We've got a hire firm that rents out handling cells for loading presses and machine tools, and they want a heavy SCARA mechanism that bolts to a wall: one arm swinging about a vertical axis, with a turning tool face at its end. No lift and no controller, since those are in their cells already. Figure on 100 a year. Units get remounted every few weeks by people who've never seen one, and they do get driven into the end stops. A full-speed runaway with full load mustn't hit the wall or hurt the gearing, and should be cheap to put right.

Reach is 630 mm and payload 60 kg. The shoulder goes ±90° at 180°/s, the wrist ±180° at 270°/s with 100 N m steady and 200 N m in bursts. A loaded quarter swing should take no more than 1 s, out and back every 5 s all shift. Sag under the payload: 1.2 mm at most. Keep it under 45 kg and 410 mm from lowest to highest point. Loads are up to 180 mm across, now and then 300. Expect dust and oil mist, but no washing down.

Their mounting plates take M12 bolts from behind, in two columns 180 mm apart, at 42 and 70 mm above and below the middle, plus two 6 mm dowels on the middle line, also 180 apart. Supply is 400 V and 24 V; their leads end in M23, M17 and M12 couplings and a 6 mm air hose. Grippers follow ISO 9409-1-80-6-M8 and need air and signals at the tool face. Aim for parts under €7,500 a unit and €10,000 of tooling in all. We assemble ourselves and buy from the usual trade: moulders, forges, machine shops, foundries, printing bureaus, sheet-metal firms, and drive and bearing dealers.

# The design

**What the shoulder carries and what it swings**

The payload weighs 60 × 9.81 = 589 N, which at 630 mm is 371 N m. With the arm and wrist drive I count on about 450 N m. Both axes are vertical, so this loads only bearings and structure. The motors work against inertia.

The payload brings 60 × 0.63² = 24 kg m². With arm and rotor I estimate 33. At 500 N m that accelerates at 15 rad/s² and reaches 180°/s in 0.21 s, so a quarter swing takes 0.5 + 0.21 = 0.71 s. Out and back every 5 s means 0.83 s at 500 N m, or 500 × √(0.83/5) = 204 N m as a root mean square. I ask for 250 N m rated and 500 peak.

**A shoulder motor that fits inside the base**

A closed servo under the reducer is the simple answer. The reducer's input ends 118 mm above the base's underside, and a 1 kW servo with brake and encoder is about 180 mm long. It would hang some 60 mm out and make the machine about 430 mm high, over the 410 limit. It would also block the middle, where the lines should pass.

So the motor is frameless, hollow and coaxial: a 94 mm stator of 3.5 N m under a 150 mm hollow cycloidal reducer of 89:1. That gives 3.5 × 89 × 0.85 = 265 N m, and 3,000 rpm / 89 = 202°/s. Brake and encoder are hollow units below it. The reducer's main bearings, rated 1,160 N m, carry the arm, so no separate bearing is needed.

**An arm that is stiff where the load enters**

A 20 mm plate as wide as the arm's 114 mm waist would sag about 9 mm. A box milled from solid starts as a 47 kg billet. A cast arm needs a second large pattern and its cores, which the tooling budget can't spare. I weld a box: a milled 6061 floor, 10 mm thick with thicker bosses at both ends, and 4 mm 5052 walls and top. Its waist section alone would sag 0.11 mm as a plain cantilever.

The shoulder is the real problem, because an opening there must admit the tools for the arm's eight M8 screws. An 8 mm rib across the floor ties the boss to both walls. I still estimate 0.65 mm for the whole arm. The reducer seat at the tip is cut after welding, so distortion doesn't tilt the wrist.

**Stopping a runaway short of the wall**

At 202°/s the moving mass holds ½ × 33 × 3.53² = 205 J. A single stop would throw its whole reaction sideways into the main bearings. Instead, two opposite dogs on a steel ring meet a nose on each of two aluminium buffers at once, which makes a couple. The dogs stand at radii of 61.5 and 69.5 mm, so each has its own lane.

Each nose is 7 × 8 mm and yields at 56 × 275 = 15.4 kN. Together they hold 15.4 × (0.0615 + 0.0695) = 2.0 kN m, four times the drive's peak. In a runaway they crush by about 5°, and the arm ends near 95.5° with some 80 mm left to a flat wall. The buffers are renewed from above, with the shoulder lid off.

**Turning the tool with its middle left open**

A servo on top of the wrist reducer would close the way for air and signals. A second frameless motor would leave it open, but a stock servo is cheaper and quicker to replace. I put a 60 mm, 600 W servo 75 mm inboard and drive a hollow 57:1 reducer by a dry toothed belt, 24 to 41 teeth. That gives 1.27 × 57 × 41/24 × 0.83 = 103 N m and 277°/s.

The reducer's bearing is rated 690 N m. At full speed and acceleration, a load centred 300 mm below the tool face asks for about 230.

**Lines that twist in one place only**

Hoses looped outside would be torn off in hire use. The lines rise through a standing 30 mm tube inside the spinning rotor shaft, then bend at R90 to a clamp on a stand in the arm. They are free for 0.29 m, so 90° of swing twists them by 310° a metre. I buy lines made for 360.

The wrist tube is only 88 mm long, and half a turn there would be about 2,000° a metre. So the wrist has a slip ring with a rotary union, and short coiled lines below it turn with the flange. They end in an M8 signal port and an M5 air port in the flange's recess.

**A base that is bolted up again and again**

The base is sand-cast iron, with a cored room for drive and cables. A cast aluminium base would be lighter, but its threads would need inserts to stand the remounting. Here the M12 threads run through a 28 mm iron plate. If the upper two bolts held the whole static load, they would share about 640 N m / 0.159 m = 4.0 kN.

The neck holds the shoulder's axis 225 mm off the wall. After a runaway, a load 300 mm across reaches 630 × sin 5.5° + 150 = 210 mm behind the axis. At 165 mm it would strike the wall, or need buffers cut for 85°.

The reducer's seat is machined from the finished wall face, so the dowels bring the axis back each time. An 8 mm pin sets the shoulder's zero and a 4 mm pin the wrist's. The three supply sockets differ in size and can't be crossed.

**Made for a hundred a year**

One casting pattern is the main tooling. Hood, collar, shoulder lid and cable holders are printed in PA12, as moulds for the first three would use up the tooling money. The stop ring and tool flange are turned from 42CrMo4. Reducers, motors, encoders, slip ring, seals and sockets are bought.

**Building it and getting back in**

Drive 1 is built as a unit and lowered into the base. The socket plate goes in with its harness, the cable tube comes up from below, and the stop ring is clamped over the reducer. The arm follows, then the wrist reducer, flange, harness and belt drive, and the covers last.

Covers, socket plate and port plate would let oil mist in if laid on dry, so each goes on with a bead of soft sealing compound, which also fills the seam between hood and collar. The hood's rim stands 1 mm off the walls, and a 2 mm foam strip stuck inside it fills that gap, doubled at the nose's two corners. At the arm's slanting cheeks the gap would be nearly 7 mm, so the hood has an inner lip there. A V-ring on the motor cap's neck covers the 1 mm gap round it. The buffers are open over their noses, which need room to swell. Adhesive foil, laid over each buffer and a little way up the wall, shuts them and is renewed with them.

Holes for draining, for ties or for the encoder's port would let mist in too, so there are none. The shoulder's zeroing hole in the arm is blind, and the cap comes off for that port.

The shoulder motor's 119 mm housing leaves through a 122 mm opening in the base's floor with the arm in place. The harness must first be drawn back and the tube removed. The wrist motor lifts out with its pulley.

**Against the brief**

- Reach and wall pattern: met, 630 mm, with M12 threads at ±90 mm across and ±42 and ±70 mm up, and 6 mm dowel holes at ±90 mm. Payload: met at rest, with about 450 of the main bearings' 1,160 N m; each unit to be run with 60 kg.
- Shoulder ±90° at 180°/s: met, 202°/s, with stops at 90.5°.
- Wrist ±180° at 270°/s: met, 277°/s. 100 N m steady: to be tested, as the 103 N m rest on an assumed efficiency of 0.83. Bursts of 200 N m: to be tested, as the reducer is rated for 120 N m steady and must be bought with that peak. The wrist has no hard stop; the controller limits it, and the slip ring means overrun tears nothing.
- Quarter swing in 1 s: met, 0.71 s. The shoulder reducer must be bought with a 500 N m peak for that, but at its rated 270 the swing would still take 0.5 + 3.14 × 33 / 270 = 0.88 s. The 5 s cycle needs 204 of 250 N m; heating to be tested.
- Sag of 1.2 mm: to be tested. I estimate 0.65 in the arm, 0.20 in the base and 0.18 in the bearings, 1.03 mm in all. With the axis 165 mm off the wall the base would give 0.16. Its tilt grows by (855 / 795)² = 1.16, and the added 60 mm of neck bend by 0.01. The bearings' 0.18 holds only if the reducer is bought with at least 380 N m per arcmin of tilting stiffness.
- Mass under 45 kg: to be weighed. I estimate 42.6 kg as drawn. The 60 mm of neck that 300 mm loads need take about 60 cm² × 6 cm × 7.2 g/cm³ = 2.6 kg of it. That leaves 2.4 kg for heavier reducers. A wrist reducer like the shoulder's would take 4.6 − 2.3 = 2.3 kg of that.
- Height under 410 mm: met, 366 mm.
- Runaway: missed with loads centred more than 150 mm below the tool face, otherwise to be tested. The gear must still stop the rotor, so the reducer needs a momentary rating of about 1,000 N m. The payload also pulls sideways at the wrist with 60 kg × 0.63 m × 100 rad/s² = 3.8 kN. That reaches the wrist bearing's 690 N m when the load is centred 150 mm below the tool face, and a slower program doesn't slow a runaway. For the 300 mm counted on above, the wrist reducer needs a momentary tilting rating of 3.8 kN × 0.335 m = 1,270 N m, which may make it heavier and too wide for the arm's tip. That fit must be checked, and the main bearings must be worked out for that depth. If one nose touches first, the main bearings see about 1,000 of their 1,160 N m. Both buffers are then scrap and the zero is set again. That takes two small milled parts, fresh foil and sealing compound for the lid, whose price is still to be worked out.
- Loads of 180 mm, measured across corners: met in normal use, with 225 − 90 = 135 mm to the wall. After a runaway about 75 mm should be left to the wall, to be tested with it. Loads of 300 mm: met in normal use at full swing, with 225 − 150 = 75 mm to the wall. After a runaway 225 − 210 = 15 mm should be left, to be tested too.
- Supply couplings, air and tool signals: met in size, with M23, M17 and M12 sockets and a 6 mm push-in union on the base, and M8 signals and M5 air at the tool face. The pin layouts must be asked of the hire firm.
- Gripper face: the holes are met, and the centring is met with a ring. The recess is 63 mm, not the standard 50, because the 52 mm port plate goes in through it. So a turned ring comes in the box with every unit, 63 mm outside, 50 H7 inside and 7 mm high. It is slipped on the gripper's 50 mm spigot and fits the recess, which is free to 12 − 4 = 8 mm.
- Dust and oil mist: to be tested. The reducers are sealed, the covers and both plates go on with compound, the hood has its foam strip, the motor cap has its V-ring, and foil shuts the buffers.
- Parts and tooling cost: not costed. Offers for 100 sets a year and for the tooling must be set against €7,500 and €10,000 before release. The welded arm, printed covers and stock wrist servo serve it.
- Remounting by newcomers: to be tried with some. Dowels, zeroing pins and unlike sockets guide them, but 42.6 kg is too much for one person, and the model has no lifting point. How it is slung must be settled first.

**What is to be done next**

The ratings of both reducers' bearings must be settled. The model that follows doesn't have that change yet, and it holds up the release. The centring ring, zeroing pins, foam strip, foil and sealing compound aren't in the model yet either.

design.py (build123d, millimetres) builds the pieces and their assembly, and ends with product, the parts list, where each made piece names the folder of its shop programs. Its other words: bodies: what moves as one, the first standing still; joins: how the copies of a body hold; joints: a tree, each at 0 in the pose drawn; couples: gears, screws, belts and cables; cables: drawn only; order: each copy with the way it comes from, and how far; show: about six seconds of the product at work; stands: false if it is held, hung or bolted down; mounted: what a wall, door or bench holds; carries: the load of its use; yearly: how many are made in a year; spec: the ratings, loads, sizes and flows of such a product; drives: what moves each axis; tools: tool points with their payload; unit: two parts of one bought reducer or screw; tolerances: datums, sizes and fits that matter, by piece. Part 1 of 4:

FILE: design.py
"""Wall-mounted two-axis SCARA mechanism: 630 mm reach, 60 kg payload."""
import math
from collections import namedtuple

from build123d import *


# ---- Axes
REACH = 630
SWING = -31
SWING_LIMIT, WRIST_LIMIT = 90, 180  # to each side; the arm's tip would meet a flat wall at 103; on a column, with other buffers, axis 1 goes to 100
RATIO_1, RATIO_2 = 89, 57  # cycloidal reducers

# ---- Shop standards
LEAD = 0.5  # lead-in chamfer
BREAK = 0.3  # cut edges that a hand meets are broken by this much
FIT = 0.04  # taken off a pilot's diameter
PRESS = 0.01  # interference of a k5 bearing seat, of an m6 ring dowel, and of a key on each flank
SEAL_RAMP, LIP_OVERLAP = 30, 0.25  # the cone that leads a shaft into its seal, DIN 3760; the lip's interference, as a part of the seal's section
PITCH = {2.5: 0.45, 3: 0.5, 4: 0.7, 5: 0.8, 6: 1, 8: 1.25, 12: 1.75}
TAP_DRILL = {2.5: 2.05, 3: 2.5, 4: 3.3, 5: 4.2, 6: 5, 8: 6.8, 12: 10.2}
CLEAR = {3: 3.4, 4: 4.5, 5: 5.5, 6: 6.6, 8: 9}
COUNTERBORE = {3: 6, 4: 8, 5: 10, 6: 11}
CAP_HEAD = {2.5: (4.5, 2), 3: (5.5, 2.5), 4: (7, 3), 5: (8.5, 4), 6: (10, 5), 8: (13, 6)}  # ISO 4762 head and key
CORD, GROOVE_W, GROOVE_H = 2, 2.7, 1.5  # O-ring cord and its face groove
THREAD_L = {"rear cover": 7.5, "hatch cover": 9.5, "reducer 1": 11, "stator socket": 4.8, "grease port": 9, "tube": 7, "clamp": 7.2, "buffer": 9, "reducer 2": 12, "tip ring": 10.5, "tool": 14, "belt case": 10}  # blind threads
DOWEL_L = {"wall": 12, "reducer seat": 11, "ring": 9, "arm": 11, "torque post": 10.5, "tool": 10, "flange": 7, "tip ring": 5, "zero": 4.5, "arm zero": 6}  # blind dowel holes
DIAMOND_PRESS = 0.02  # interference of a diamond pin's p6 shank in its H7 hole, so that it can't turn
DIAMOND_FIT, DIAMOND_LAND, DIAMOND_RELIEF = 0.02, 0.2, 30  # a diamond pin's f7 head: its two lands as a part of the diameter, and the angle of the flats beside them

# ---- Base: the origin is on axis 1, in the underside
BASE_H, CUP_R, DRAFT, CAST_R = 178, 89, 1.2, 4
NECK_W, NECK_BLEND = 132, 20  # at the top
WALL_X, PLATE_W, PLATE_T, PLATE_R = -225, 220, 28, 10  # so far off, a 300 mm load clears a flat wall in a runaway
CAST_STOCK = 5.7  # on the wall plate at the parting
WALL_BOLTS = [(y, BASE_H / 2 + z) for y in (-90, 90) for z in (-70, -42, 42, 70)]
WALL_DOWELS = [(y, BASE_H / 2) for y in (-90, 90)]
NOTCH_Y, NOTCH_W, NOTCH_H, NOTCH_R = 15, 94, 47, 6.5
SLOT_Y, SLOT_W, SLOT_H, SLOT_R = -59.5, 29, 150, 10
SLOT_DEPTH = 16
COVER_Z, COVER_W, COVER_H, COVER_R, COVER_T, COVER_DEPTH = 69, 88, 106, 12, 2, 7
COVER_SCREWS = [(a, b) for a in (-36, 36) for b in (-43, 43)]
WINDOW_W, WINDOW_H, WINDOW_R = 62, 78, 12  # hand hole behind the rear cover
EARTH_LEDGE_H, EARTH_DEPTH = 18, 13  # a milled ledge across its top
BASE_EARTHS = [(NOTCH_Y + s * 12, COVER_Z + (WINDOW_H - EARTH_LEDGE_H) / 2) for s in (-1, 1)]  # on that ledge: the arm's bond and the supply's earth
CAST_WALL, FLOOR_T, SILL_Z, SILL_X, ROOM_X = 8, 10, 18, -98, -206  # cored room
HATCH_COVER_X, HATCH_COVER_L, HATCH_COVER_W, HATCH_COVER_T, HATCH_R = -120, 82, 92, 4, 7
HATCH_SCREWS = [(a, b) for a in (-31.5, 7.5) for b in (-37, 37)]
HATCH_X, HATCH_L, HATCH_W = -115, 62, 62  # hand hole over that cover
SOCKET_X, SOCKET_Y, SOCKET_Z = -98, 61.5, 78  # the socket plate's seat, on the far side of the neck
SOCKET_W, SOCKET_H, SOCKET_T, SOCKET_R, SOCKET_WALL = 58, 116, 5, 7, 8
SOCKET_SCREWS, SOCKET_WINDOW = [(a, b) for a in (-23, 23) for b in (-52, 52)], (40, 96, 8)
PORTS = {"drive 1": (0, -35), "drive 2": (0, 3), "tool": (11, 35), "air": (-11, 35)}  # the sizes differ, so that no two leads can be crossed
AIR_PORT_D, AIR_PORT_PITCH = 12, 1
# Flange receptacles at catalogue sizes: M23, M17, M12 (IEC 61076-2-101), and the push-pull one of stator 1. Lengths count from the flange's seat
Receptacle = namedtuple("Receptacle", "barrel length hole back flange flange_t square screw")
RECEPTACLES = {"drive 1": Receptacle(23, 24, 20, 10, 28, 3, 22.6, 3), "drive 2": Receptacle(17, 20, 16, 10, 25, 3, 19.8, 3), "tool": Receptacle(12, 15, 11, 10, 20, 2, 14, 2.5)}
STATOR_SOCKET = Receptacle(14, 8, 11, 4, 20, 2, 14, 2.5)
BELLY_D, BELLY_RIM_D, BELLY_T, BELLY_PLAY = 122, 148, 4, 0.4  # motor 1 comes out through the base's floor
BELLY_SCREWS = (135, [30 + 60 * k for k in range(6)])
TOOLING_HOLES = (BELLY_SCREWS[0], BELLY_SCREWS[1][::2])  # in the reducer's seat, in line with three of them; its flange shuts them
ZERO_R, ZERO_D = 102, 8  # the arm's hole for the zeroing pin of axis 1
ZERO_1_AT, ZERO_LUG_W, ZERO_LUG_H = 60, 22, 22  # at this swing the pin goes up through a lug on the cup into that hole

# ---- Axis 1 drive, all
SEAT_1_Z, SEAT_1_T = 152, 16
CASE_1_D, CASE_1_T, PILOT_1_D, CASE_1_L, CASE_1_NOSE = 150, 16, 120, 58, 12
CASE_1_BOLTS = (134, [15 + 30 * k for k in range(12)])  # bolt circle and angles
RING_DOWELS, RING_DOWEL_D, RING_DOWEL_L = (137, [60, 120, 240, 330]), 8, 35  # through the case, shut in by blind holes in ring and base; they fit one way only
RING_DOWEL_WAY_D, CASE_DOWEL_WAY_D = 8.1, 8.3  # they are pressed into the base only: the pilots centre case and ring, and the screws' friction carries the drive's torque
DOWEL_ZONE, CASE_DOWEL_ZONE = 0.04, 0.2  # how near their holes lie to their true places, in base and ring and in the case
CARRIER_1_BOLTS = (80, [22.5 + 45 * k for k in range(8)])
CARRIER_1_DOWEL, GREASE_1 = (80, [180]), (80, [90, 270])
ARM_PIN, FLANGE_PIN = (8, 20), (6, 12)  # diameter and length of the diamond pins that clock arm and tool flange on their carriers
SPIGOT_D, SPIGOT_H = 56, 3  # pilot in both output carriers
OUTPUT_D, SEAL_D, SEAL_T, SEAL_LIP_D = 100, 115, 9, 104
ADAPTER_ORING_D, PORT_ORING_D = 92, 7
CARRIER_RAMP_L, INPUT_RAMP_L = 5, 3.5
INPUT_1_D, INPUT_1_L, SHAFT_BORE, SHAFT_PILOT_D = 62, 68, 32, 36
ADAPTER_D, ADAPTER_T, ADAPTER_PILOT_D, ADAPTER_SEAL_D, ADAPTER_SEAL_T, ADAPTER_LIP_D = 119, 8, 90, 80, 8, 66
ADAPTER_BOLTS, ADAPTER_HEAD_DEPTH = (110, [0, 120, 240]), 3.5
ADAPTER_FIT = 0.06  # f7, in the motor housing
HOUSING_BOLTS = (111, [30 + 60 * k for k in range(6)])
HOUSING_D, HOUSING_L, HOUSING_FLANGE_T, HOUSING_FLOOR_T, HOUSING_ROOM_D = 102, 63, 8, 10, 90
STATOR_D, STATOR_BORE, STACK_L, END_TURNS, STATOR_SEAT = 94, 58, 28, 7, 42
STATOR_SEAT_D = STATOR_D + 0.15  # room for the epoxy
PLUGS_AT = 170  # the sockets of stator, brake and encoder face the hand hole
STATOR_PORT_Z, STATOR_PORT_L, STATOR_FLAT_R, STATOR_FLAT_H = 11, 7.5, 49.5, 22
CORE_ROOM_R, CORE_ROOM_W, CORE_ROOM_Z, CORE_ROOM_ARC = 36, 15, 3, (-14, 52)  # a pocket in the housing's floor takes the slack of the stator's cores
ROTOR_BORE, COLLAR_D, SHAFT_FLANGE_D, SHAFT_FLANGE_T, SPACER_D = 42, 44, 60, 5, 47
KEY_W, KEY_L, KEY_SUNK, KEY_ROOM = 5, 16, 3, 2.3  # DIN 6885, in both motors
SHAFT_BOLTS = (52, [60 * k for k in range(6)])
BEARING_BORE, BEARING_D, BEARING_T, BEARING_LIP_D = 40, 52, 7, 48  # 6808
FLOAT, WAVE_H = 0.02, 1.5  # its outer ring floats on a wave washer
WAVE_T, WAVE_FREE_H = 0.6, 2.8  # that washer's strip, and its height before it is fitted
BRAKE_D, BRAKE_T, BRAKE_SEAT_D, BRAKE_FLATS, BRAKE_PILOT_H = 90, 18, 39, 37, 2
BRAKE_BOLTS = (80, [0, 120, 240])
ENCODER_D, ENCODER_T, ENCODER_SEAT_D, ENCODER_HUB_D, ENCODER_PILOT_H = 70, 10, 36, 44, 1.5
ENCODER_BOLTS, ENCODER_GRUBS, ENCODER_GRUB_Z = (62, [0, 120, 240]), (-45, 45), 3
RING_D, RING_H, RING_HEAD_DEPTH = 149, 17, 7  # shoulder ring
ARM_WASHER_D, ARM_WASHER_T = 21, 4  # DIN 7349

# ---- Axis 1 stop, all. Two opposite dogs on the shoulder ring run in lanes under the arm and meet two buffer noses at once: a couple, with no side load on the main bearings.
# The noses bear 56 mm2 x 275 MPa each, together 2000 N m, without yielding. In a runaway they are upset at about 300 MPa, which takes 461 J x ln(12 / (12 - angle)).
# Payload, arm and rotor, 33 kg m2 at the motor's full 202 degrees a second, bring 205 J, and the drive's 500 N m add 44 J: 5 degrees, at 3800 N m or 29 kN a dog.
# The arm then stands at 95.5 degrees, 80 mm off a flat wall, both buffers are renewed, and the zero is set again. The bearings see 630 N m of their 1160, and 1000 while only one nose touches.
# Buffers are cut for any STOP_AT from 85 to 100.5. A load wider than 320 mm on a flat wall takes 85: a runaway then ends with the tool's axis 225 mm off the wall.
STOP_AT, STOP_R, STOP_LANE_W, STOP_DEPTH, STOP_CORNER_R = SWING_LIMIT + 0.5, 65.5, 8, 8, 3  # the two lanes meet at STOP_R
DOG_W, DOG_H, DOG_ARC, STOP_GROOVE_W = 7, 8.5, 18, 7.8
STOP_WINDOW, STOP_PLAY, BUFFER_FIT = (50, 130), 0.5, 0.1  # angles from the arm's length
STOP_SWEEP_R, STOP_RUN_ON = 8, 12  # a window's front inner corner, where the arm's load enters the boss, and the angle by which the lanes run on past it
CRUSH_H, CRUSH_ARC, CRUSH_ROOM_ARC, CRUSH_ROOM_W = 8, 12, 3, 9.5
BUFFER_HEAD_T, BUFFER_HEAD_R, BUFFER_HEAD_ARC, BUFFER_EAR_R = 8, 51.5, (45, 138), 5
BUFFER_SCREWS = (104, [90, 135])  # clear of that corner; uneven, so that left and right can't be swapped

# ---- Arm: x runs from axis 1 to axis 2
FLOOR_Z, ARM_FLOOR_T, LIP = 192, 10, 4
BOSS_D, BOSS_1_H, BOSS_2_H = 154, 6, 9
END_Y, WAIST_Y, WALL_T, WALL_H, BEND_R = 79, 53, 4, 120, 5
TAPER_X, WAIST_X = 112, 158  # from either axis
CHEEK_X, NOSE_X, NOSE_Y = REACH + 3, REACH + 66, 38
KNEE_X, SLOPE, TOP_T, TOP_PROUD = 139, 18.5, 4, 2
DIP_X, NOSE_H = 548, 42  # the wall's edge under the hood
TOP_TABS, TAB_W, TAB_PLAY, ROOT_GAP = (200, 320), 10, 0.6, 0.3
BULKHEAD_X, BULKHEAD_T, BULKHEAD_TAB_H, BULKHEAD_TAB_L = (171, 388), 3, 26, 2.5
RIB_X, RIB_T, RIB_H = 64, 8, 84  # ties the shoulder boss to the walls
SADDLE_Y, SADDLE_H, SADDLE_R = 22, 66, 10  # the harness crosses the rib over a saddle with 45 degree sides
FOOT_Y, FOOT_W, FOOT_H, RIB_POCKET_R = 31, 14, 2.5, 2  # the tabs of bulkheads and rib in the floor
CLAMP_X, STAND_SCREW_X, CLAMP_SCREW_Y, ARM_EARTH = (98, 497), 84, 22, (92, -44)  # the first clamp is on a stand
OPENING_X, OPENING_Y = (-58, 106), 56  # in the top, under the shoulder lid
TOP_END_X, BAY_X, BAY_Y, BAY_NECK_X, BAY_NECK_Y = 546, 509, 46, 490, 28
LID_SCREWS = [(x, s * y) for x, y in ((-40, 52), (62, 65)) for s in (-1, 1)]
COLLAR_SCREWS = [(528, -57), (528, 57)]
FITTING_SCREWS = [(427, -42), (427, 42)]  # on the top, for the user's fittings
CLINCH_D = 5.4

# ---- Covers
SKIN, SKIN_GAP, SEAM = 3, 1, 0.6
LID_SKIRT, LID_SKIRT_X, LID_REAR = 12.5, 49, 90
HOOD_CHEEK_X, HOOD_NOSE_X, HOOD_NOSE_Y, HOOD_CHEEK_R, HOOD_NOSE_R = 646, 700, 40, 25, 5
HOOD_BROW_X, HOOD_BROW_R, HOOD_FACE, HOOD_COVE_R = 650, 50, 70, 20
HOOD_LEDGE_H, HOOD_HEM_H, HOOD_HEM_X, HOOD_HEM_R = 57, 32, 628, 35  # heights over the arm's floor
HOOD_LIP = [(634, 79.6), (692, 41.8), (692, 44), (652, 76.5), (640, 81), (634, 81.5)]  # fills the hood's rim out to 1 mm off the arm's slanting cheek
COLLAR_X, COLLAR_Y = 484, 25
CAP_W, CAP_H, CAP_R, CAP_NECK_D, CAP_NECK_H = 66, 25, 6, 64, 19
CAP_BORE, CAP_SEAT, CAP_ROOM_D, CAP_ROOF = 58, 21, 40, 3.5
CAP_BOLTS = (50, [45, 135, 225, 315])

# ---- Axis 2 outside
TIP_RING_T, TIP_COLLAR_D, TIP_COLLAR_H, TIP_PILOT_D, TIP_PILOT_H = 7, 128, 3, 122, 2
TIP_BOLTS = (144, [45 * k for k in range(8)])
TIP_DOWEL, TIP_PIN = (TIP_BOLTS[0], [67.5]), (4, 8)  # a diamond pin, shut in by blind holes, clocks the ring on its pilot
FLANGE_Z, FLANGE_T, RECESS_D, RECESS_H = 164, 20, 63, 12
TOOL_BOLTS, TOOL_PIN = (80, [30 + 60 * k for k in range(6)]), (80, [0])  # the holes of ISO 9409-1-80-6-M8
ZERO_2_AT, ZERO_2_D, ZERO_2_Z = 112.5, 4, 5.5  # the zeroing pin of axis 2 goes through a lug on the tip ring into the flange's rim
TIP_LUG_W, TIP_LUG_H, TIP_LUG_ARC = 5.5, 7, 10

# ---- Axis 2 drive, all
CARRIER_2_BOLTS = (76, [a + b for a in (60, 120, 240, 300) for b in (-10, 10)])
CARRIER_2_DOWEL, FLANGE_ORING_D, TIP_ORING_D, FLANGE_RAMP_L = (76, [180]), 85, 126, 3
CASE_2_D, CASE_2_T, PILOT_2_D, CASE_2_SHOULDER, CASE_2_L, REAR_PILOT_D = 120, 9, 102, 34, 48, 80
SEAT_2_D, SEAT_2_DEPTH = CASE_2_D + 1, 1  # spot face in the arm's floor, cut after welding
PILOT_GROOVE_Z = 6  # O-ring groove in the front pilot
CASE_2_BOLTS, GREASE_2 = (112, [15 + 30 * k for k in range(12)]), (91, [-60, 60])
INPUT_2_D, INPUT_2_L, PULLEY_BORE = 55, 49, 38
OFFSET = 75  # motor 2 stands this far inboard
BELT_PITCH, BELT_TEETH, BELT_W, MOTOR_TEETH, REDUCER_TEETH = 5, 63, 9, 24, 41  # HTD 5M, ISO 13050
BELT_LAND, BELT_BACK, BELT_TOOTH_W, BELT_TOOTH_H = 0.57, 1.74, 2.9, 2.06  # the land lies this far inside the pitch line
PULLEY_GAP_W, PULLEY_GAP_H = 3.2, 2.16
PULLEY_T, PULLEY_RIM_D, PULLEY_RIM_T = 11.5, 71, 1.5
PULLEY_BOLTS = (47, [60 * k for k in range(6)])
MOTOR_PULLEY_W, MOTOR_PULLEY_D, HUB_D, HUB_H = 11, 44, 28, 8
BELT_CASE_R, BELT_CASE_H, BELT_FLOOR_T, TAIL_X, TAIL_Y = 60, 27, 13, -112, 43
PULLEY_ROOM_D, MOTOR_ROOM_D, HUB_ROOM_D, GREASE_WAY_D = 101, 54, 34, 7
BELT_CASE_BOLTS = (91, [30 + 60 * k for k in range(6)])
MOTOR_PLATE_L, MOTOR_PLATE_W, MOTOR_PLATE_T = 72, 84, 6
MOTOR_PLATE_SCREWS, TAKE_UP, LET_OFF = [(a, b) for a in (-22, 22) for b in (-36, 36)], 2, 9  # the plate slides so far away from axis 2, and toward it
POSTS, POST_L, POST_STUD = (110, [-108, 108]), 75, 6
SERVO_W, SERVO_L, SERVO_FLANGE_T, SERVO_PILOT_D, SERVO_PILOT_H, SERVO_SHAFT_D, SERVO_SHAFT_L = 60, 70, 7, 50, 3, 14, 30
SERVO_BOLTS = (70, [45, 135, 225, 315])
SERVO_BRAKE_D, SERVO_BRAKE_L, SERVO_ENCODER_D, SERVO_ENCODER_L = 57, 22, 38, 18
SERVO_SOCKET, SERVO_SOCKET_Z = (6, 56), 42

# ---- Cable ways, all
TUBE_D, TUBE_BORE, TUBE_WAY_D, TUBE_1_L, TUBE_2_L = 30, 26, 30.3, 176, 88
WRIST_TUBE_D = TUBE_D - FIT  # turned; its seats in the tool flange and the slip ring are H7
TUBE_FLANGE_D, TUBE_FLANGE_T, TUBE_BOLTS = 52, 4, (42, [60, 180, 300])
BUSH_D, BUSH_L, BUSH_SEAT_L = 35, 14, 13
TUBE_FOOT_Z, TUBE_FOOT_D, TUBE_FOOT_T, TUBE_FOOT_SEAT_L, TUBE_FOOT_BELL_D, TUBE_FOOT_BELL_R = 17, 98, 8, 5, 54, 19
TUBE_FOOT_BOLTS, TUBE_FOOT_HEAD_DEPTH = (BRAKE_BOLTS[0], [30, 150, 270]), 4.5
HARNESS_TURN, BASE_CLAMP_X = 25, -34  # the harness passes beside the plugs of drive 1
TUBE_SEAT_H, PORT_PLATE_T, SIGNAL_PORT, SIGNAL_PORT_D, SIGNAL_PORT_PITCH, AIR_WAY = 2, 8, (0, -6), 10, 0.75, (0, 6)
SLIP_D, SLIP_CORE_D, SLIP_SEAT_L, SLIP_COLLAR_H, SLIP_L, SLIP_GRUBS = 40, 24, 10, 13, 50, (-45, 45)
SLIP_RACE_D, SLIP_RACE_Z, SLIP_CORE_L = 28, 41, 46  # the unit's own bearing
SLIP_PORTS_AT, SLIP_AIR_Z, SLIP_SIGNAL_Z, SLIP_AIR_R, SLIP_SIGNAL_R = 232, 25, 41, 32, 26
TORQUE_POST, TORQUE_POST_D, TORQUE_POST_L = (POSTS[0], [75]), 5, 45
TORQUE_ARM_Z, TORQUE_ARM_T, TORQUE_ARM_W, TORQUE_ARM_R, FORK_PLAY = 15, 1.5, 12, 61, 0.2
CLAMP_L, CLAMP_T, CLAMP_H, CLAMP_GRIP = 56, 12, 12, 8
LANES = {"earth": (14, 3), "motor": (6, 9), "air": (-3.5, 6), "tool": (-11, 5)}  # place across the clamps, diameter
IN_TUBE = {"earth": (-1, 9.5), "motor": (2, 2), "air": (-4, -5), "tool": (2, -9)}  # place in the shoulder tube
GROMMET_Z, GROMMET_T, GROMMET_GRIP = 42, 10, 0.4
STAND_H, STAND_LEG_W, STAND_BAR_H, STAND_FOOT_T = 84, 12, 10, 6

# ---- Heights that follow from the sizes above
DECK_Z = FLOOR_Z + ARM_FLOOR_T
TOP_H = WALL_H + TOP_PROUD
HOOD_H = TOP_H + SKIN
OUTPUT_1_Z = FLOOR_Z - BOSS_1_H
RING_Z = SEAT_1_Z + CASE_1_T
ADAPTER_Z = OUTPUT_1_Z - CASE_1_L - ADAPTER_T
HOUSING_Z = ADAPTER_Z - HOUSING_L
STATOR_Z = ADAPTER_Z - STATOR_SEAT
BEARING_Z = HOUSING_Z + HOUSING_FLOOR_T - BEARING_T
BRAKE_Z = HOUSING_Z - BRAKE_T
ENCODER_Z = BRAKE_Z + ENCODER_PILOT_H - ENCODER_T
SHAFT_Z = OUTPUT_1_Z - INPUT_1_L
TIP_RING_Z = FLOOR_Z - BOSS_2_H - TIP_RING_T
OUTPUT_2_Z = FLANGE_Z + FLANGE_T
BELT_CASE_Z = OUTPUT_2_Z + CASE_2_SHOULDER
PULLEY_Z = OUTPUT_2_Z + INPUT_2_L
BELT_Z = PULLEY_Z + (PULLEY_RIM_T + PULLEY_T) / 2
MOTOR_PLATE_Z = BELT_CASE_Z + BELT_CASE_H
SERVO_Z = MOTOR_PLATE_Z + MOTOR_PLATE_T
CAP_Z = SERVO_Z + SERVO_L + SERVO_BRAKE_L - CAP_SEAT
POST_BOSS_H = DECK_Z + TOP_H - MOTOR_PLATE_Z - POST_L
TUBE_1_Z = DECK_Z - BUSH_L + BUSH_SEAT_L - LEAD - TUBE_1_L
TUBE_2_Z = FLANGE_Z + RECESS_H + TUBE_SEAT_H
SLIP_Z = TUBE_2_Z + TUBE_2_L - SLIP_SEAT_L
MOTOR_X = REACH - OFFSET

UP = (Align.CENTER, Align.CENTER, Align.MIN)


# ---- Helpers
def sin(a):
    return math.sin(math.radians(a))


def cos(a):
    return math.cos(math.radians(a))


def tan(a):
    return math.tan(math.radians(a))


def spots(pattern, x=0):
    """The places of a bolt circle (diameter, angles) whose centre lies at x."""
    return [(x + pattern[0] / 2 * cos(a), pattern[0] / 2 * sin(a)) for a in pattern[1]]


def on_top(places, z):
    """Places on a face that looks up."""
    return [Pos(x, y, z) for x, y in places]


def under(places, z):
    """Places on a face that looks down."""
    return [Pos(x, y, z) * Rot(180, 0, 0) for x, y in places]


def radial(angle, r, z):
    """A place on a round face, looking outward."""
    return Rot(0, 0, angle) * Pos(r, 0, z) * Rot(0, 90, 0)


def ramp(d, length):
    """The small end of a seal's lead-in cone."""
    return d - 2 * length * tan(SEAL_RAMP)


def chamfered(corners):
    """Corners (d, z) or (d, z, chamfer) of a turned section as plain (r, z) points."""
    points, result = [Vector(c[0] / 2, c[1]) for c in corners], []
    for k, corner in enumerate(corners):
        p = points[k]
        ends = [p + (points[n % len(points)] - p).normalized() * corner[2] for n in (k - 1, k + 1)] if len(corner) > 2 else [p]
        result += [(q.X, q.Y) for q in ends]
    return result


def half_section(corners):
    """The face that is revolved into a turned piece."""
    return Face(Wire.make_polygon([(r, 0, z) for r, z in chamfered(corners)]))


def turned(*corners):
    with BuildPart() as piece:
        revolve(half_section(corners), Axis.Z)
    return piece.part


def rounded(corners):
    """A face from corners (x, y) or (x, y, radius)."""
    face = Face(Wire.make_polygon([c[:2] for c in corners]))
    for x, y, radius in (c for c in corners if len(c) > 2):
        face = face.fillet_2d(radius, [face.vertices().sort_by_distance((x, y, 0))[0]])
    return face if face.normal_at().Z > 0 else -face


def sector(r, width, start, end, corner=0):
    """Part of a ring about the origin, between two angles."""
    outer, inner = (Edge.make_circle(r + s * width / 2, start_angle=min(start, end), end_angle=max(start, end)) for s in (1, -1))
    face = Face(Wire([outer, Edge.make_line(outer @ 1, inner @ 1), inner, Edge.make_line(inner @ 0, outer @ 0)]))
    face = face.fillet_2d(corner, face.vertices()) if corner else face
    return face if face.normal_at().Z > 0 else -face


def both_sides(corners):
    """Corners of one side, followed by their mirror images."""
    return corners + [(c[0], -c[1], *c[2:]) for c in reversed(corners)]


def bore(*steps, point=False):
    """Cuts a hole of these (diameter, depth) steps at the current places; point: it ends in a drill's cone."""
    d, depth = steps[-1]
    corners = [(0, 0), *((a, -b) for a, b in steps), (0, -depth - point * d / 2 * tan(20))]
    add(Solid.revolve(half_section(corners), 360, Axis.Z), mode=Mode.SUBTRACT)


def plain_hole(d, depth):
    bore((d, 0), (d, depth))


def tap_drill_depth(m, depth):
    return depth + 1.6 * PITCH[m]


def tapped_hole(m, depth):
    """A blind thread with its tap drill's run-out."""
    bore((m, 0), (m, depth), (TAP_DRILL[m], depth), (TAP_DRILL[m], tap_drill_depth(m, depth)), point=True)


def counterbored_hole(m, head_depth, depth):
    bore((COUNTERBORE[m], 0), (COUNTERBORE[m], head_depth), (CLEAR[m], head_depth), (CLEAR[m], depth))


def dowel_hole(d, depth, blind=True):
    """Reamed H7, with a lead-in."""
    tail = [(d - 0.2, depth), (d - 0.2, depth + 1)] if blind else []
    bore((d + 2 * LEAD, 0), (d, LEAD), (d, depth), *tail, point=blind)


def flange_screws(size, x=0, y=0):
    """The four screws of a receptacle whose centre lies at x, y."""
    return [(x + a * size.square / 2, y + b * size.square / 2) for a in (-1, 1) for b in (-1, 1)]


def oring_groove(d):
    """Cuts the face groove for an O-ring of this bore at the current places."""
    outer = d + 2 * GROOVE_W
    add(Solid.revolve(half_section([(d, 0), (outer, 0), (outer, -GROOVE_H), (d, -GROOVE_H)]), 360, Axis.Z), mode=Mode.SUBTRACT)


def keyway(bore_d, z, length):
    """Cuts a hub's keyway toward +x."""
    with Locations((0, 0, z)):
        Box(bore_d / 2 + KEY_ROOM, KEY_W, length, align=(Align.MIN, Align.CENTER, Align.MIN), mode=Mode.SUBTRACT)


def key_seat(shaft_d, z):
    """Cuts a shaft's key seat, on its +x side."""
    seat = Plane.YZ.offset(shaft_d / 2 - KEY_SUNK) * Pos(0, z) * key_outline()
    extrude(seat, amount=KEY_W, dir=(1, 0, 0), mode=Mode.SUBTRACT)


def key_outline():
    with BuildSketch() as outline:
        SlotOverall(KEY_L, KEY_W - 2 * PRESS, rotation=90)
    return outline.sketch


def pitch_radius(teeth):
    return teeth * BELT_PITCH / (2 * math.pi)


def pulley_face(teeth, start=0):
    """The teeth of a belt pulley; the first gap lies at this angle."""
    r = pitch_radius(teeth) - BELT_LAND
    with BuildSketch() as face:
        Circle(r)
        with PolarLocations(r, teeth, start):
            SlotOverall(2 * PULLEY_GAP_H, PULLEY_GAP_W, mode=Mode.SUBTRACT)
        fillet([v for v in face.vertices() if math.hypot(v.X, v.Y) > r - 0.01 and abs(v.Y) > 0.01], 0.4)
    return face.sketch


# ---- Base
WALL_FACE = Plane((WALL_X, 0, 0), x_dir=(0, 1, 0), z_dir=(1, 0, 0))  # x across, y up, z into the casting
SOCKET_FACE = Plane((SOCKET_X, SOCKET_Y, SOCKET_Z), x_dir=(-1, 0, 0), z_dir=(0, 1, 0))  # x toward the wall, y up, z out of the casting


def on_wall(places, depth=0):
    return [Pos(WALL_X + depth, y, z) * Rot(0, -90, 0) for y, z in places]


def on_neck(places, z=0):
    return [Location(SOCKET_FACE) * Pos(x, y, z) for x, y in places]


COVER_PLACES = [(NOTCH_Y + a, COVER_Z + b) for a, b in COVER_SCREWS]
HATCH_PLACES = [(HATCH_COVER_X + a, b) for a, b in HATCH_SCREWS]
COVER_RECESS, HATCH_RECESS = (COVER_W + 2, COVER_H + 2, COVER_R + 1), (HATCH_COVER_L + 0.6, HATCH_COVER_W + 0.6, HATCH_R + 0.3)
SOCKET_RECESS = (SOCKET_W + 0.6, SOCKET_H + 0.6, SOCKET_R + 0.3)
EAR_DEPTH, NOTCH_DEPTH, WINDOW_DEPTH, HATCH_DEPTH = PLATE_T + 2, PLATE_T - 1, ROOM_X - WALL_X + 2, SILL_Z + 6
SEAT_1_D = CASE_1_D + 0.5
HAND_HOLE_Z, HAND_HOLE_H = COVER_Z - EARTH_LEDGE_H / 2, WINDOW_H - EARTH_LEDGE_H
ZERO_LUG = spots((2 * ZERO_R, [ZERO_1_AT]))


def zero_lug():
    """Cast on the far side of the cup"""
    with BuildPart() as lug:
        with BuildSketch(Plane.XY.offset(BASE_H)) as plan:
            Circle(CUP_R - 1)
            with Locations(Rot(0, 0, ZERO_1_AT)):
                SlotCenterPoint((ZERO_R - ZERO_LUG_W, 0), (ZERO_R, 0), ZERO_LUG_W)
            fillet([v for v in plan.vertices() if math.hypot(v.X, v.Y) < CUP_R and v.Y > 1], 8)
        extrude(amount=-ZERO_LUG_H, taper=2 * DRAFT)
        fillet(lug.edges().group_by(Axis.Z)[0] + lug.edges().group_by(Axis.Z)[-1], CAST_R)
    return lug.part


def base_blank():
    """The casting's outside, with stock on the wall plate."""
    with BuildPart() as blank:
        with BuildSketch(Plane.XY.offset(BASE_H)) as plan:
            Circle(CUP_R)
            back, side = WALL_X + PLATE_T, PLATE_W / 2 + CAST_STOCK
            add(rounded(both_sides([(0, NECK_W / 2), (back, NECK_W / 2, 6), (back, side, 9), (WALL_X - CAST_STOCK, side, 9)])))
            fillet([v for v in plan.vertices() if -CUP_R < v.X < -1], NECK_BLEND)
        extrude(amount=-BASE_H, taper=DRAFT)
        fillet(blank.edges().group_by(Axis.Z)[0] + blank.edges().group_by(Axis.Z)[-1], CAST_R)
        add(zero_lug())
    return blank.part


def base_room():
    """The cored room as cast: cup, neck and the throat that is bored for the reducer"""
    ledge, inner_w = SEAT_1_Z - SEAT_1_T, NECK_W - 2 * CAST_WALL - 6
    cup_d = lambda z: 2 * (CUP_R - CAST_WALL - (BASE_H - z) * tan(DRAFT))
    neck_x = WALL_X + PLATE_T + CAST_WALL
    with BuildPart() as room:
        with BuildSketch(Plane.XZ):
            add(rounded([(0, FLOOR_T), (cup_d(FLOOR_T) / 2, FLOOR_T, 5), (cup_d(ledge) / 2, ledge, 5), (PILOT_1_D / 2 - 3, ledge, 3),
                         (PILOT_1_D / 2 - 3, SEAT_1_Z + 3, 3), (CASE_1_D / 2 - 3, SEAT_1_Z + 3, 3), (CASE_1_D / 2 - 3, BASE_H), (0, BASE_H)]))
        revolve(axis=Axis.Z)
        with BuildPart() as neck:
            with BuildSketch(Plane.XZ):
                add(rounded([(-30, FLOOR_T), (-30, ledge), (-CUP_R + 3, ledge, 5), (-CUP_R + 3, BASE_H - CAST_WALL, 6), (neck_x, BASE_H - CAST_WALL, 6),
                             (neck_x, ledge - 14, 6), (ROOM_X, ledge - 14, 6), (ROOM_X, SILL_Z, 6), (SILL_X, SILL_Z, 4), (SILL_X + 4, FLOOR_T, 6)]))
            extrude(amount=inner_w / 2, both=True)
            fillet([e for f in neck.faces().filter_by(Axis.Y) for e in f.edges() if e.center().X < -31], 3)
    return room.part


def make_base():
    with BuildPart() as base:
        add(base_blank())
        split(bisect_by=WALL_FACE, keep=Keep.TOP)
        with BuildSketch(WALL_FACE):
            with Locations([(s * (PLATE_W / 2 + 20 - PLATE_R), BASE_H / 2) for s in (-1, 1)]):
                Rectangle(40, BASE_H + 20)
            with Locations((0, BASE_H / 2)):
                RectangleRounded(PLATE_W, BASE_H + 0.2, PLATE_R, mode=Mode.SUBTRACT)
        extrude(amount=EAR_DEPTH, mode=Mode.SUBTRACT)
        add(base_room(), mode=Mode.SUBTRACT)
        # Wall face: notch, slot, recess for the rear cover, ledge for the earth screws, hand hole
        with BuildSketch(WALL_FACE):
            with Locations((NOTCH_Y, BASE_H)):
                RectangleRounded(NOTCH_W, 2 * NOTCH_H, NOTCH_R)
        extrude(amount=NOTCH_DEPTH, mode=Mode.SUBTRACT)
        with BuildSketch(WALL_FACE):
            with Locations((SLOT_Y, BASE_H / 2)):
                RectangleRounded(SLOT_W, SLOT_H, SLOT_R)
        extrude(amount=SLOT_DEPTH, mode=Mode.SUBTRACT)
        with BuildSketch(WALL_FACE):
            with Locations((NOTCH_Y, COVER_Z)):
                RectangleRounded(*COVER_RECESS)
        extrude(amount=COVER_DEPTH, mode=Mode.SUBTRACT)
        with BuildSketch(WALL_FACE):
            with Locations((NOTCH_Y, COVER_Z)):
                RectangleRounded(WINDOW_W, WINDOW_H, WINDOW_R)
        extrude(amount=EARTH_DEPTH, mode=Mode.SUBTRACT)
        with BuildSketch(WALL_FACE):
            with Locations((NOTCH_Y, HAND_HOLE_Z)):
                RectangleRounded(WINDOW_W, HAND_HOLE_H, WINDOW_R)
        extrude(amount=WINDOW_DEPTH, mode=Mode.SUBTRACT)
        with Locations(on_wall(BASE_EARTHS, EARTH_DEPTH)):
            plain_hole(4, WINDOW_DEPTH - EARTH_DEPTH)
        with Locations(on_wall(WALL_BOLTS)):
            plain_hole(12, PLATE_T + 1)
        with Locations(on_wall(WALL_DOWELS)):
            dowel_hole(6, DOWEL_L["wall"])
        with Locations(on_wall(COVER_PLACES, COVER_DEPTH)):
            tapped_hole(4, THREAD_L["rear cover"])
        # Reducer seat, dowel holes and zeroing hole, all H7 and cut from the finished wall face
        with Locations((0, 0, BASE_H)):
            deep = BASE_H - SEAT_1_Z
            bore((SEAT_1_D + 1, 0), (SEAT_1_D, LEAD), (SEAT_1_D, deep), (PILOT_1_D + 1, deep), (PILOT_1_D, deep + LEAD), (PILOT_1_D, deep + SEAT_1_T + 1))
        with Locations(on_top(spots(CASE_1_BOLTS), SEAT_1_Z)):
            tapped_hole(6, THREAD_L["reducer 1"])
        with Locations(on_top(spots(RING_DOWELS), SEAT_1_Z)):
            dowel_hole(RING_DOWEL_D, DOWEL_L["reducer seat"])
        with Locations(on_top(spots(TOOLING_HOLES), SEAT_1_Z)):
            plain_hole(CLEAR[4], SEAT_1_T + 1)
        with Locations(on_top(ZERO_LUG, BASE_H)):
            dowel_hole(ZERO_D, ZERO_LUG_H + 1, blind=False)
        # Far side of the neck: seat and window for the socket plate
        with BuildSketch(SOCKET_FACE):
            RectangleRounded(*SOCKET_RECESS)
        extrude(amount=NECK_W / 2 - SOCKET_Y, mode=Mode.SUBTRACT)
        with BuildSketch(SOCKET_FACE):
            RectangleRounded(*SOCKET_WINDOW)
        extrude(amount=-SOCKET_WALL, mode=Mode.SUBTRACT)
        with Locations(on_neck(SOCKET_SCREWS)):
            plain_hole(4, SOCKET_WALL)
        # Underside: hatch with the recess for its cover, opening for the bottom cover
        with BuildSketch():
            with Locations((HATCH_COVER_X, 0)):
                RectangleRounded(*HATCH_RECESS)
        extrude(amount=HATCH_COVER_T, mode=Mode.SUBTRACT)
        with BuildSketch():
            with Locations((HATCH_X, 0)):
                RectangleRounded(HATCH_L, HATCH_W, HATCH_R)
        extrude(amount=HATCH_DEPTH, mode=Mode.SUBTRACT)
        with Locations(under(HATCH_PLACES, HATCH_COVER_T)):
            tapped_hole(4, THREAD_L["hatch cover"])
        with Locations(under([(0, 0)], 0)):
            bore((BELLY_RIM_D, 0), (BELLY_RIM_D, BELLY_T), (BELLY_D + 1, BELLY_T), (BELLY_D, BELLY_T + LEAD), (BELLY_D, FLOOR_T + 1))
        with Locations(under(spots(BELLY_SCREWS), 0)):
            plain_hole(4, FLOOR_T + 1)
    return base.part


def countersunk_hole(m, depth):
    """For ISO 10642."""
    bore((2.25 * m, 0), (CLEAR[m], (2.25 * m - CLEAR[m]) / 2), (CLEAR[m], depth))


def make_bottom_cover():
    """Lies flush in the base's underside"""
    with BuildPart() as cover:
        Cylinder((BELLY_RIM_D - BELLY_PLAY) / 2, BELLY_T, align=UP)
        with Locations(under(spots(BELLY_SCREWS), 0)):
            countersunk_hole(4, BELLY_T)
    return cover.part


def make_rear_cover():
    with BuildPart() as cover:
        with BuildSketch():
            RectangleRounded(COVER_W, COVER_H, COVER_R)
            with Locations(COVER_SCREWS):
                Circle(CLEAR[4] / 2, mode=Mode.SUBTRACT)
        extrude(amount=COVER_T)
    return cover.part


def make_hatch_cover():
    """Lies flush under the neck."""
    with BuildPart() as cover:
        with BuildSketch():
            RectangleRounded(HATCH_COVER_L, HATCH_COVER_W, HATCH_R)
        extrude(amount=HATCH_COVER_T)
        with Locations(under(HATCH_SCREWS, 0)):
            countersunk_hole(4, HATCH_COVER_T)
    return cover.part


def make_socket_plate():
    """Carries three flange receptacles, each on four screws, and the air union; the harness is made up on it"""
    with BuildPart() as plate:
        with BuildSketch():
            RectangleRounded(SOCKET_W, SOCKET_H, SOCKET_R)
        extrude(amount=SOCKET_T)
        with Locations(on_top(SOCKET_SCREWS, SOCKET_T)):
            countersunk_hole(4, SOCKET_T)
        for port, size in RECEPTACLES.items():
            with Locations((*PORTS[port], SOCKET_T)):
                plain_hole(size.hole, SOCKET_T)
            with Locations(on_top(flange_screws(size, *PORTS[port]), SOCKET_T)):
                plain_hole(size.screw, SOCKET_T)
        with Locations((*PORTS["air"], SOCKET_T)):
            plain_hole(AIR_PORT_D, SOCKET_T)
    return plate.part


# ---- Axis 1: turned pieces. Sections are (diameter, z, chamfer).
RING_PILOT_H = OUTPUT_1_Z - CASE_1_NOSE - RING_Z + LEAD
INNER_LANE, OUTER_LANE = STOP_R - STOP_LANE_W / 2, STOP_R + STOP_LANE_W / 2
DOGS = [(INNER_LANE, 0), (OUTER_LANE, 180)]  # radius, and angle from the wall's normal


def make_shoulder_ring():
    """Holds the output seal. The stop's dogs are one piece with it: a runaway's 29 kN give 215 MPa of shear and 300 of bending. The screws' friction takes 1900 of its 3800 N m; the ring slips by 0.4 at most, and each dowel takes 7 kN"""
    with BuildPart() as ring:
        gland = PILOT_1_D + 2 * GROOVE_W
        revolve(half_section([(gland, 0), (RING_D, 0, LEAD), (RING_D, RING_H, LEAD), (SEAL_D, RING_H, LEAD), (SEAL_D, RING_H - SEAL_T), (SEAL_LIP_D, RING_H - SEAL_T),
                              (SEAL_LIP_D, RING_PILOT_H), (PILOT_1_D, RING_PILOT_H), (PILOT_1_D, GROOVE_H, 0.3), (gland, GROOVE_H)]), Axis.Z)
        with Locations(on_top(spots(CASE_1_BOLTS), RING_H)):
            counterbored_hole(6, RING_HEAD_DEPTH, RING_H)
        with Locations(under(spots(RING_DOWELS), 0)):
            dowel_hole(RING_DOWEL_WAY_D, DOWEL_L["ring"])
        extrude([Plane.XY.offset(RING_H) * sector(r, DOG_W, a - DOG_ARC / 2, a + DOG_ARC / 2) for r, a in DOGS], amount=DOG_H)
    return ring.part


def make_motor_adapter():
    """Closes the reducer, holds the input seal and centres the motor housing; its own screws keep it on when the motor is off"""
    top, seat = ADAPTER_T + SPIGOT_H, ADAPTER_T + SPIGOT_H - ADAPTER_SEAL_T
    with BuildPart() as adapter:
        revolve(half_section([(ADAPTER_LIP_D, -SPIGOT_H, LEAD), (STATOR_SEAT_D - ADAPTER_FIT, -SPIGOT_H, LEAD), (STATOR_SEAT_D - ADAPTER_FIT, 0), (ADAPTER_D, 0, LEAD), (ADAPTER_D, ADAPTER_T, LEAD),
                              (ADAPTER_PILOT_D - FIT, ADAPTER_T), (ADAPTER_PILOT_D - FIT, top, LEAD), (ADAPTER_SEAL_D, top, LEAD), (ADAPTER_SEAL_D, seat), (ADAPTER_LIP_D, seat)]), Axis.Z)
        with Locations((0, 0, ADAPTER_T)):
            oring_groove(ADAPTER_ORING_D)
        with Locations(on_top(spots(HOUSING_BOLTS), ADAPTER_T)):
            plain_hole(CLEAR[4], ADAPTER_T)
        with Locations(under(spots(ADAPTER_BOLTS), 0)):
            counterbored_hole(3, ADAPTER_HEAD_DEPTH, ADAPTER_T)
    return adapter.part


STATOR_FLAT = radial(PLUGS_AT, STATOR_FLAT_R, STATOR_PORT_Z)  # its x points down
STATOR_SCREWS = flange_screws(STATOR_SOCKET)  # the upper pair goes through the wall


def core_room():
    return sector(CORE_ROOM_R, CORE_ROOM_W, *(PLUGS_AT + a for a in CORE_ROOM_ARC), 6.5)


def make_motor_housing():
    """Carries the stator, its socket on a milled flat, and the foot bearing, and centres the brake"""
    neck, seat, lip = HOUSING_L - HOUSING_FLANGE_T, HOUSING_L - STATOR_SEAT, HOUSING_FLOOR_T - BEARING_T - WAVE_H
    with BuildPart() as housing:
        revolve(half_section([(BEARING_LIP_D, 0, LEAD), (BRAKE_D, 0), (BRAKE_D, -BRAKE_PILOT_H, LEAD), (HOUSING_D, -BRAKE_PILOT_H, LEAD),
                              (HOUSING_D, neck), (ADAPTER_D, neck, LEAD), (ADAPTER_D, HOUSING_L, LEAD), (STATOR_SEAT_D, HOUSING_L, LEAD),
                              (STATOR_SEAT_D, seat), (HOUSING_ROOM_D, seat), (HOUSING_ROOM_D, HOUSING_FLOOR_T), (BEARING_D + FLOAT, HOUSING_FLOOR_T, LEAD), (BEARING_D + FLOAT, lip), (BEARING_LIP_D, lip)]), Axis.Z)
        with Locations(on_top(spots(HOUSING_BOLTS), HOUSING_L)):
            plain_hole(CLEAR[4], HOUSING_FLANGE_T)
        with Locations(under(spots(BRAKE_BOLTS), 0)):
            plain_hole(4, HOUSING_FLOOR_T)
        extrude(Plane.XY.offset(CORE_ROOM_Z) * core_room(), amount=HOUSING_FLOOR_T - CORE_ROOM_Z, mode=Mode.SUBTRACT)
        with Locations(STATOR_FLAT):
            Box(STATOR_FLAT_H, HOUSING_D / 2, HOUSING_D / 2 - STATOR_FLAT_R, align=UP, mode=Mode.SUBTRACT)
            bore((STATOR_SOCKET.hole + 2 * LEAD, 0), (STATOR_SOCKET.hole, LEAD), (STATOR_SOCKET.hole, STATOR_PORT_L))
            with Locations(STATOR_SCREWS[:2]):
                plain_hole(STATOR_SOCKET.screw, STATOR_PORT_L)
            with Locations(STATOR_SCREWS[2:]):
                tapped_hole(STATOR_SOCKET.screw, THREAD_L["stator socket"])
    return housing.part


# The rotor shaft's steps, down from its flange face: collar, rotor, bearing, brake, encoder
SHAFT_STEPS = [z - SHAFT_Z for z in (STATOR_Z + STACK_L, STATOR_Z + LEAD, HOUSING_Z + 1, ENCODER_Z + ENCODER_T, ENCODER_Z)]
ROTOR_KEY_Z = SHAFT_STEPS[0] - STACK_L / 2
BRAKE_FLATS_L = 17  # they run on past the brake's hub, so that its disc floats
BEARING_SEAT_D = BEARING_BORE + PRESS  # k5, ground

def make_rotor_shaft():
    """Hollow; bolted to the reducer's input, with a key for the magnet rotor and two flats for the brake"""
    collar, rotor, bearing, brake, end = SHAFT_STEPS
    with BuildPart() as shaft:
        revolve(half_section([(SHAFT_BORE, end, LEAD), (ENCODER_SEAT_D - FIT, end, LEAD), (ENCODER_SEAT_D - FIT, brake), (BRAKE_SEAT_D - FIT, brake, LEAD), (BRAKE_SEAT_D - FIT, bearing),
                              (BEARING_SEAT_D, bearing + 1), (BEARING_SEAT_D, rotor), (ROTOR_BORE - FIT, rotor, 0.3), (ROTOR_BORE - FIT, collar), (COLLAR_D, collar), (COLLAR_D, -SHAFT_FLANGE_T),
                              (SHAFT_FLANGE_D, -SHAFT_FLANGE_T, LEAD), (SHAFT_FLANGE_D, 0, LEAD), (SHAFT_PILOT_D - FIT, 0), (SHAFT_PILOT_D - FIT, SPIGOT_H, LEAD), (SHAFT_BORE, SPIGOT_H, LEAD)]), Axis.Z)
        with Locations(on_top(spots(SHAFT_BOLTS), 0)):
            plain_hole(CLEAR[4], SHAFT_FLANGE_T)
        with Locations(on_top([(0, s * ((BRAKE_FLATS - FIT) / 2 + 2)) for s in (-1, 1)], brake)):
            Box(20, 4, BRAKE_FLATS_L, align=UP, mode=Mode.SUBTRACT)
        key_seat(ROTOR_BORE, ROTOR_KEY_Z)
    return shaft.part


def make_rotor_spacer():
    """The pressed bearing holds the magnet rotor against its collar through this; with the bearing pulled, the rotor slides off the shaft's screws"""
    way, length = BEARING_BORE + 0.2, STATOR_Z - BEARING_Z - BEARING_T
    return turned((way, 0, 0.3), (COLLAR_D, 0), (COLLAR_D, 1.5), (SPACER_D, 3), (SPACER_D, length, LEAD), (way, length, LEAD))


def cable_tube(d, length):
    return turned((TUBE_BORE, 0, 0.8), (d, 0, LEAD), (d, length, LEAD), (TUBE_BORE, length, 0.8))


def make_shoulder_tube():
    """Stands still between its foot and the arm's bush, and keeps the harness off the rotor shaft"""
    return cable_tube(TUBE_D, TUBE_1_L)


def make_tube_bush():
    """Turns with the arm on the shoulder tube; the harness leaves by its mouth"""
    seat = BUSH_SEAT_L - BUSH_L
    with BuildPart() as bush:
        revolve(half_section([(TUBE_WAY_D, -BUSH_L, 1), (BUSH_D - 2 * FIT, -BUSH_L, LEAD), (BUSH_D - 2 * FIT, 0), (TUBE_FLANGE_D, 0), (TUBE_FLANGE_D, TUBE_FLANGE_T, LEAD),
                              (TUBE_BORE, TUBE_FLANGE_T, 2), (TUBE_BORE, seat), (TUBE_WAY_D, seat)]), Axis.Z)
        with Locations(on_top(spots(TUBE_BOLTS), TUBE_FLANGE_T)):
            plain_hole(CLEAR[3], TUBE_FLANGE_T)
    return bush.part


HARNESS = Rot(0, 0, HARNESS_TURN)
BASE_CLAMP_PLACES = [tuple((HARNESS * Pos(BASE_CLAMP_X, s * CLAMP_SCREW_Y)).position)[:2] for s in (-1, 1)]
INSERT_D, INSERT_L = 5, 6


def make_tube_foot():
    """Hangs under the brake on three legs, which centre it on the encoder. It holds the tube, and the harness runs from its clamp round a bell mouth"""
    seat, legs, inner, way = TUBE_1_Z - TUBE_FOOT_Z, BRAKE_Z - TUBE_FOOT_Z, TUBE_BORE / 2, TUBE_WAY_D / 2
    hub, rim, bell = way + 4, TUBE_FOOT_D / 2, TUBE_FOOT_BELL_D / 2
    throat = (inner, TUBE_FOOT_BELL_R - math.sqrt(TUBE_FOOT_BELL_R ** 2 - (bell - inner) ** 2))
    with BuildPart() as foot:
        with BuildSketch(Plane.XZ):
            with BuildLine():
                Polyline((bell, 0), (rim, 0), (rim, TUBE_FOOT_T), (hub, TUBE_FOOT_T), (hub, seat + TUBE_FOOT_SEAT_L), (way + LEAD, seat + TUBE_FOOT_SEAT_L),
                         (way, seat + TUBE_FOOT_SEAT_L - LEAD), (way, seat), (inner, seat), throat)
                RadiusArc(throat, (bell, 0), -TUBE_FOOT_BELL_R)
            make_face()
        revolve(axis=Axis.Z)
        with Locations(on_top(spots(TUBE_FOOT_BOLTS), 0)):
            Cylinder((TUBE_FOOT_BOLTS[0] - ENCODER_D) / 2 - 0.15, legs, align=UP)
        with Locations(under(spots(TUBE_FOOT_BOLTS), 0)):
            counterbored_hole(4, TUBE_FOOT_HEAD_DEPTH, legs)
        with Locations(under(BASE_CLAMP_PLACES, 0)):
            plain_hole(INSERT_D, TUBE_FOOT_T)
    return foot.part


# ---- Arm: z counts from the floor's top face
WALL_LINE = [(0, END_Y), (TAPER_X, END_Y), (WAIST_X, WAIST_Y), (REACH - WAIST_X, WAIST_Y), (REACH - TAPER_X, END_Y), (CHEEK_X, END_Y), (NOSE_X, NOSE_Y), (NOSE_X, 0)]
SLOPE_PLANE = Plane((KNEE_X, 0, TOP_H), x_dir=(cos(SLOPE), 0, sin(SLOPE)), z_dir=(-sin(SLOPE), 0, cos(SLOPE)))
CLAMP_PLACES, STAND_PLACES = ([(x, s * CLAMP_SCREW_Y) for s in (-1, 1)] for x in (CLAMP_X[1], STAND_SCREW_X))
FOOT_PLACES, RIB_FOOT_PLACES = ([(x, s * FOOT_Y) for x in row for s in (-1, 1)] for row in (BULKHEAD_X, [RIB_X]))
TAPER = math.degrees(math.atan2(END_Y - WAIST_Y, WAIST_X - TAPER_X))
TIP_SEAT_L = ARM_FLOOR_T + BOSS_2_H - TIP_PILOT_H - 0.3


def along_slope(x):
    return (x - KNEE_X) / cos(SLOPE)


def edge_height(x):
    """The side walls' edge on the rear slope."""
    return TOP_H - (KNEE_X - x) * tan(SLOPE) - TOP_PROUD / cos(SLOPE)


def wall_line(inward):
    """The wall's corners on a line so far inside its outer face, each with its bend's angle (positive turns inward)."""
    points = [Vector(p) for p in WALL_LINE]
    ways = [(b - a).normalized() for a, b in zip(points, points[1:])]
    result = []
    for p, a, b in zip(points, ways[:1] + ways, ways + ways[-1:]):
        q = p + Vector(a.Y + b.Y, -a.X - b.X) * inward / (1 + a.dot(b))
        result.append((q.X, q.Y, -math.degrees(math.atan2(a.cross(b).Z, a.dot(b)))))
    return result


def arm_outline():
    with BuildSketch() as plan:
        with Locations((0, 0), (REACH, 0)):
            Circle(END_Y + LIP)
        side = [(x, y, 8) for x, y, _ in wall_line(-LIP)[1:5]]
        add(rounded(both_sides([(0, END_Y + LIP), *side, (REACH, END_Y + LIP)])))
    return plan.sketch


# The left buffer's noses: lane, the tip's angle from the arm's length, and the way that its dog pushes. Each is met together with the right buffer's other one.
NOSES = [(INNER_LANE, STOP_AT + DOG_ARC / 2, 1), (OUTER_LANE, 180 - STOP_AT - DOG_ARC / 2, -1)]
BUFFER_FOOT = RING_Z + RING_H + STOP_PLAY - DECK_Z
BUFFER_PLUG_T = ARM_FLOOR_T + BOSS_1_H - STOP_DEPTH
BUFFER_PLACES = [(x, s * y) for s in (1, -1) for x, y in spots(BUFFER_SCREWS)]


def stop_grooves():
    """The inner lane runs round the front and the outer round the rear, each on into the windows."""
    front, rear = STOP_WINDOW[0] + STOP_RUN_ON, STOP_WINDOW[1] - STOP_RUN_ON
    return [sector(INNER_LANE, STOP_GROOVE_W, -front, front), sector(OUTER_LANE, STOP_GROOVE_W, rear, 360 - rear)]


def stop_window(side, play=0):
    """A window's outline, less this play all round; side is 1 on the left and -1 on the right."""
    half, turn = STOP_LANE_W - play, math.degrees(play / STOP_R)
    inner, outer, front, rear = STOP_R - half, STOP_R + half, side * (STOP_WINDOW[0] + turn), side * (STOP_WINDOW[1] - turn)
    window = sector(STOP_R, 2 * half, front, rear)
    for r, angle, radius in ((inner, front, STOP_SWEEP_R), (outer, front, STOP_CORNER_R), (inner, rear, STOP_CORNER_R), (outer, rear, STOP_CORNER_R)):
        window = window.fillet_2d(radius, [window.vertices().sort_by_distance((r * cos(angle), r * sin(angle), 0))[0]])
    return window if window.normal_at().Z > 0 else -window


def stop_windows():
    """Cut after welding, since the walls' beads run close by."""
    return [stop_window(side) for side in (1, -1)]


def buffer_head():
    outer = STOP_R + STOP_LANE_W - BUFFER_FIT
    with BuildSketch() as head:
        add(sector((outer + BUFFER_HEAD_R) / 2, outer - BUFFER_HEAD_R, *BUFFER_HEAD_ARC))
        with Locations(spots(BUFFER_SCREWS)):
            Circle(BUFFER_EAR_R)
        fillet([v for v in head.vertices() if math.hypot(v.X, v.Y) < STOP_R], 3.5)
        fillet([v for v in head.vertices() if math.hypot(v.X, v.Y) > STOP_R], 2)
    return head.sketch


def buffer_plug():
    return stop_window(1, BUFFER_FIT)


def buffer_ribs():
    """Each runs from its nose's tip to the window's end."""
    return [(sector(r, DOG_W, tip, 90 + 90 * push) & buffer_plug()).face() for r, tip, push in NOSES]


def crush_rooms():
    """Over each nose, so that it stands free and can swell."""
    return [sector(STOP_R - push * CRUSH_ROOM_W / 2, CRUSH_ROOM_W, tip - push * CRUSH_ROOM_ARC, tip + push * CRUSH_ARC, 3.5) for _, tip, push in NOSES]


def make_left_buffer():
    """Drops into a window in the arm's floor, under the shoulder lid. Its heels bear on the window's ends, and the dogs pass under its plug"""
    with BuildPart() as buffer:
        extrude(buffer_head(), amount=BUFFER_HEAD_T)
        extrude(buffer_plug(), amount=-BUFFER_PLUG_T)
        extrude(buffer_ribs(), amount=-BUFFER_FOOT, dir=(0, 0, -1))
        extrude([Plane.XY.offset(BUFFER_FOOT + CRUSH_H) * room for room in crush_rooms()], amount=BUFFER_HEAD_T - BUFFER_FOOT, mode=Mode.SUBTRACT)
        with Locations(on_top(spots(BUFFER_SCREWS), BUFFER_HEAD_T)):
            plain_hole(CLEAR[4], BUFFER_HEAD_T)
    return buffer.part


def make_right_buffer():
    with BuildPart() as buffer:
        add(make_left_buffer().mirror(Plane.XZ))
    return buffer.part


def foot_pockets():
    with BuildSketch() as pockets:
        with Locations(FOOT_PLACES):
            SlotCenterToCenter(FOOT_W + 1, BULKHEAD_T + TAB_PLAY, rotation=90)
    return pockets.sketch


def rib_pockets():
    with BuildSketch() as pockets:
        with Locations(RIB_FOOT_PLACES):
            RectangleRounded(RIB_T + TAB_PLAY, FOOT_W + 1 + 2 * RIB_POCKET_R, RIB_POCKET_R)
    return pockets.sketch
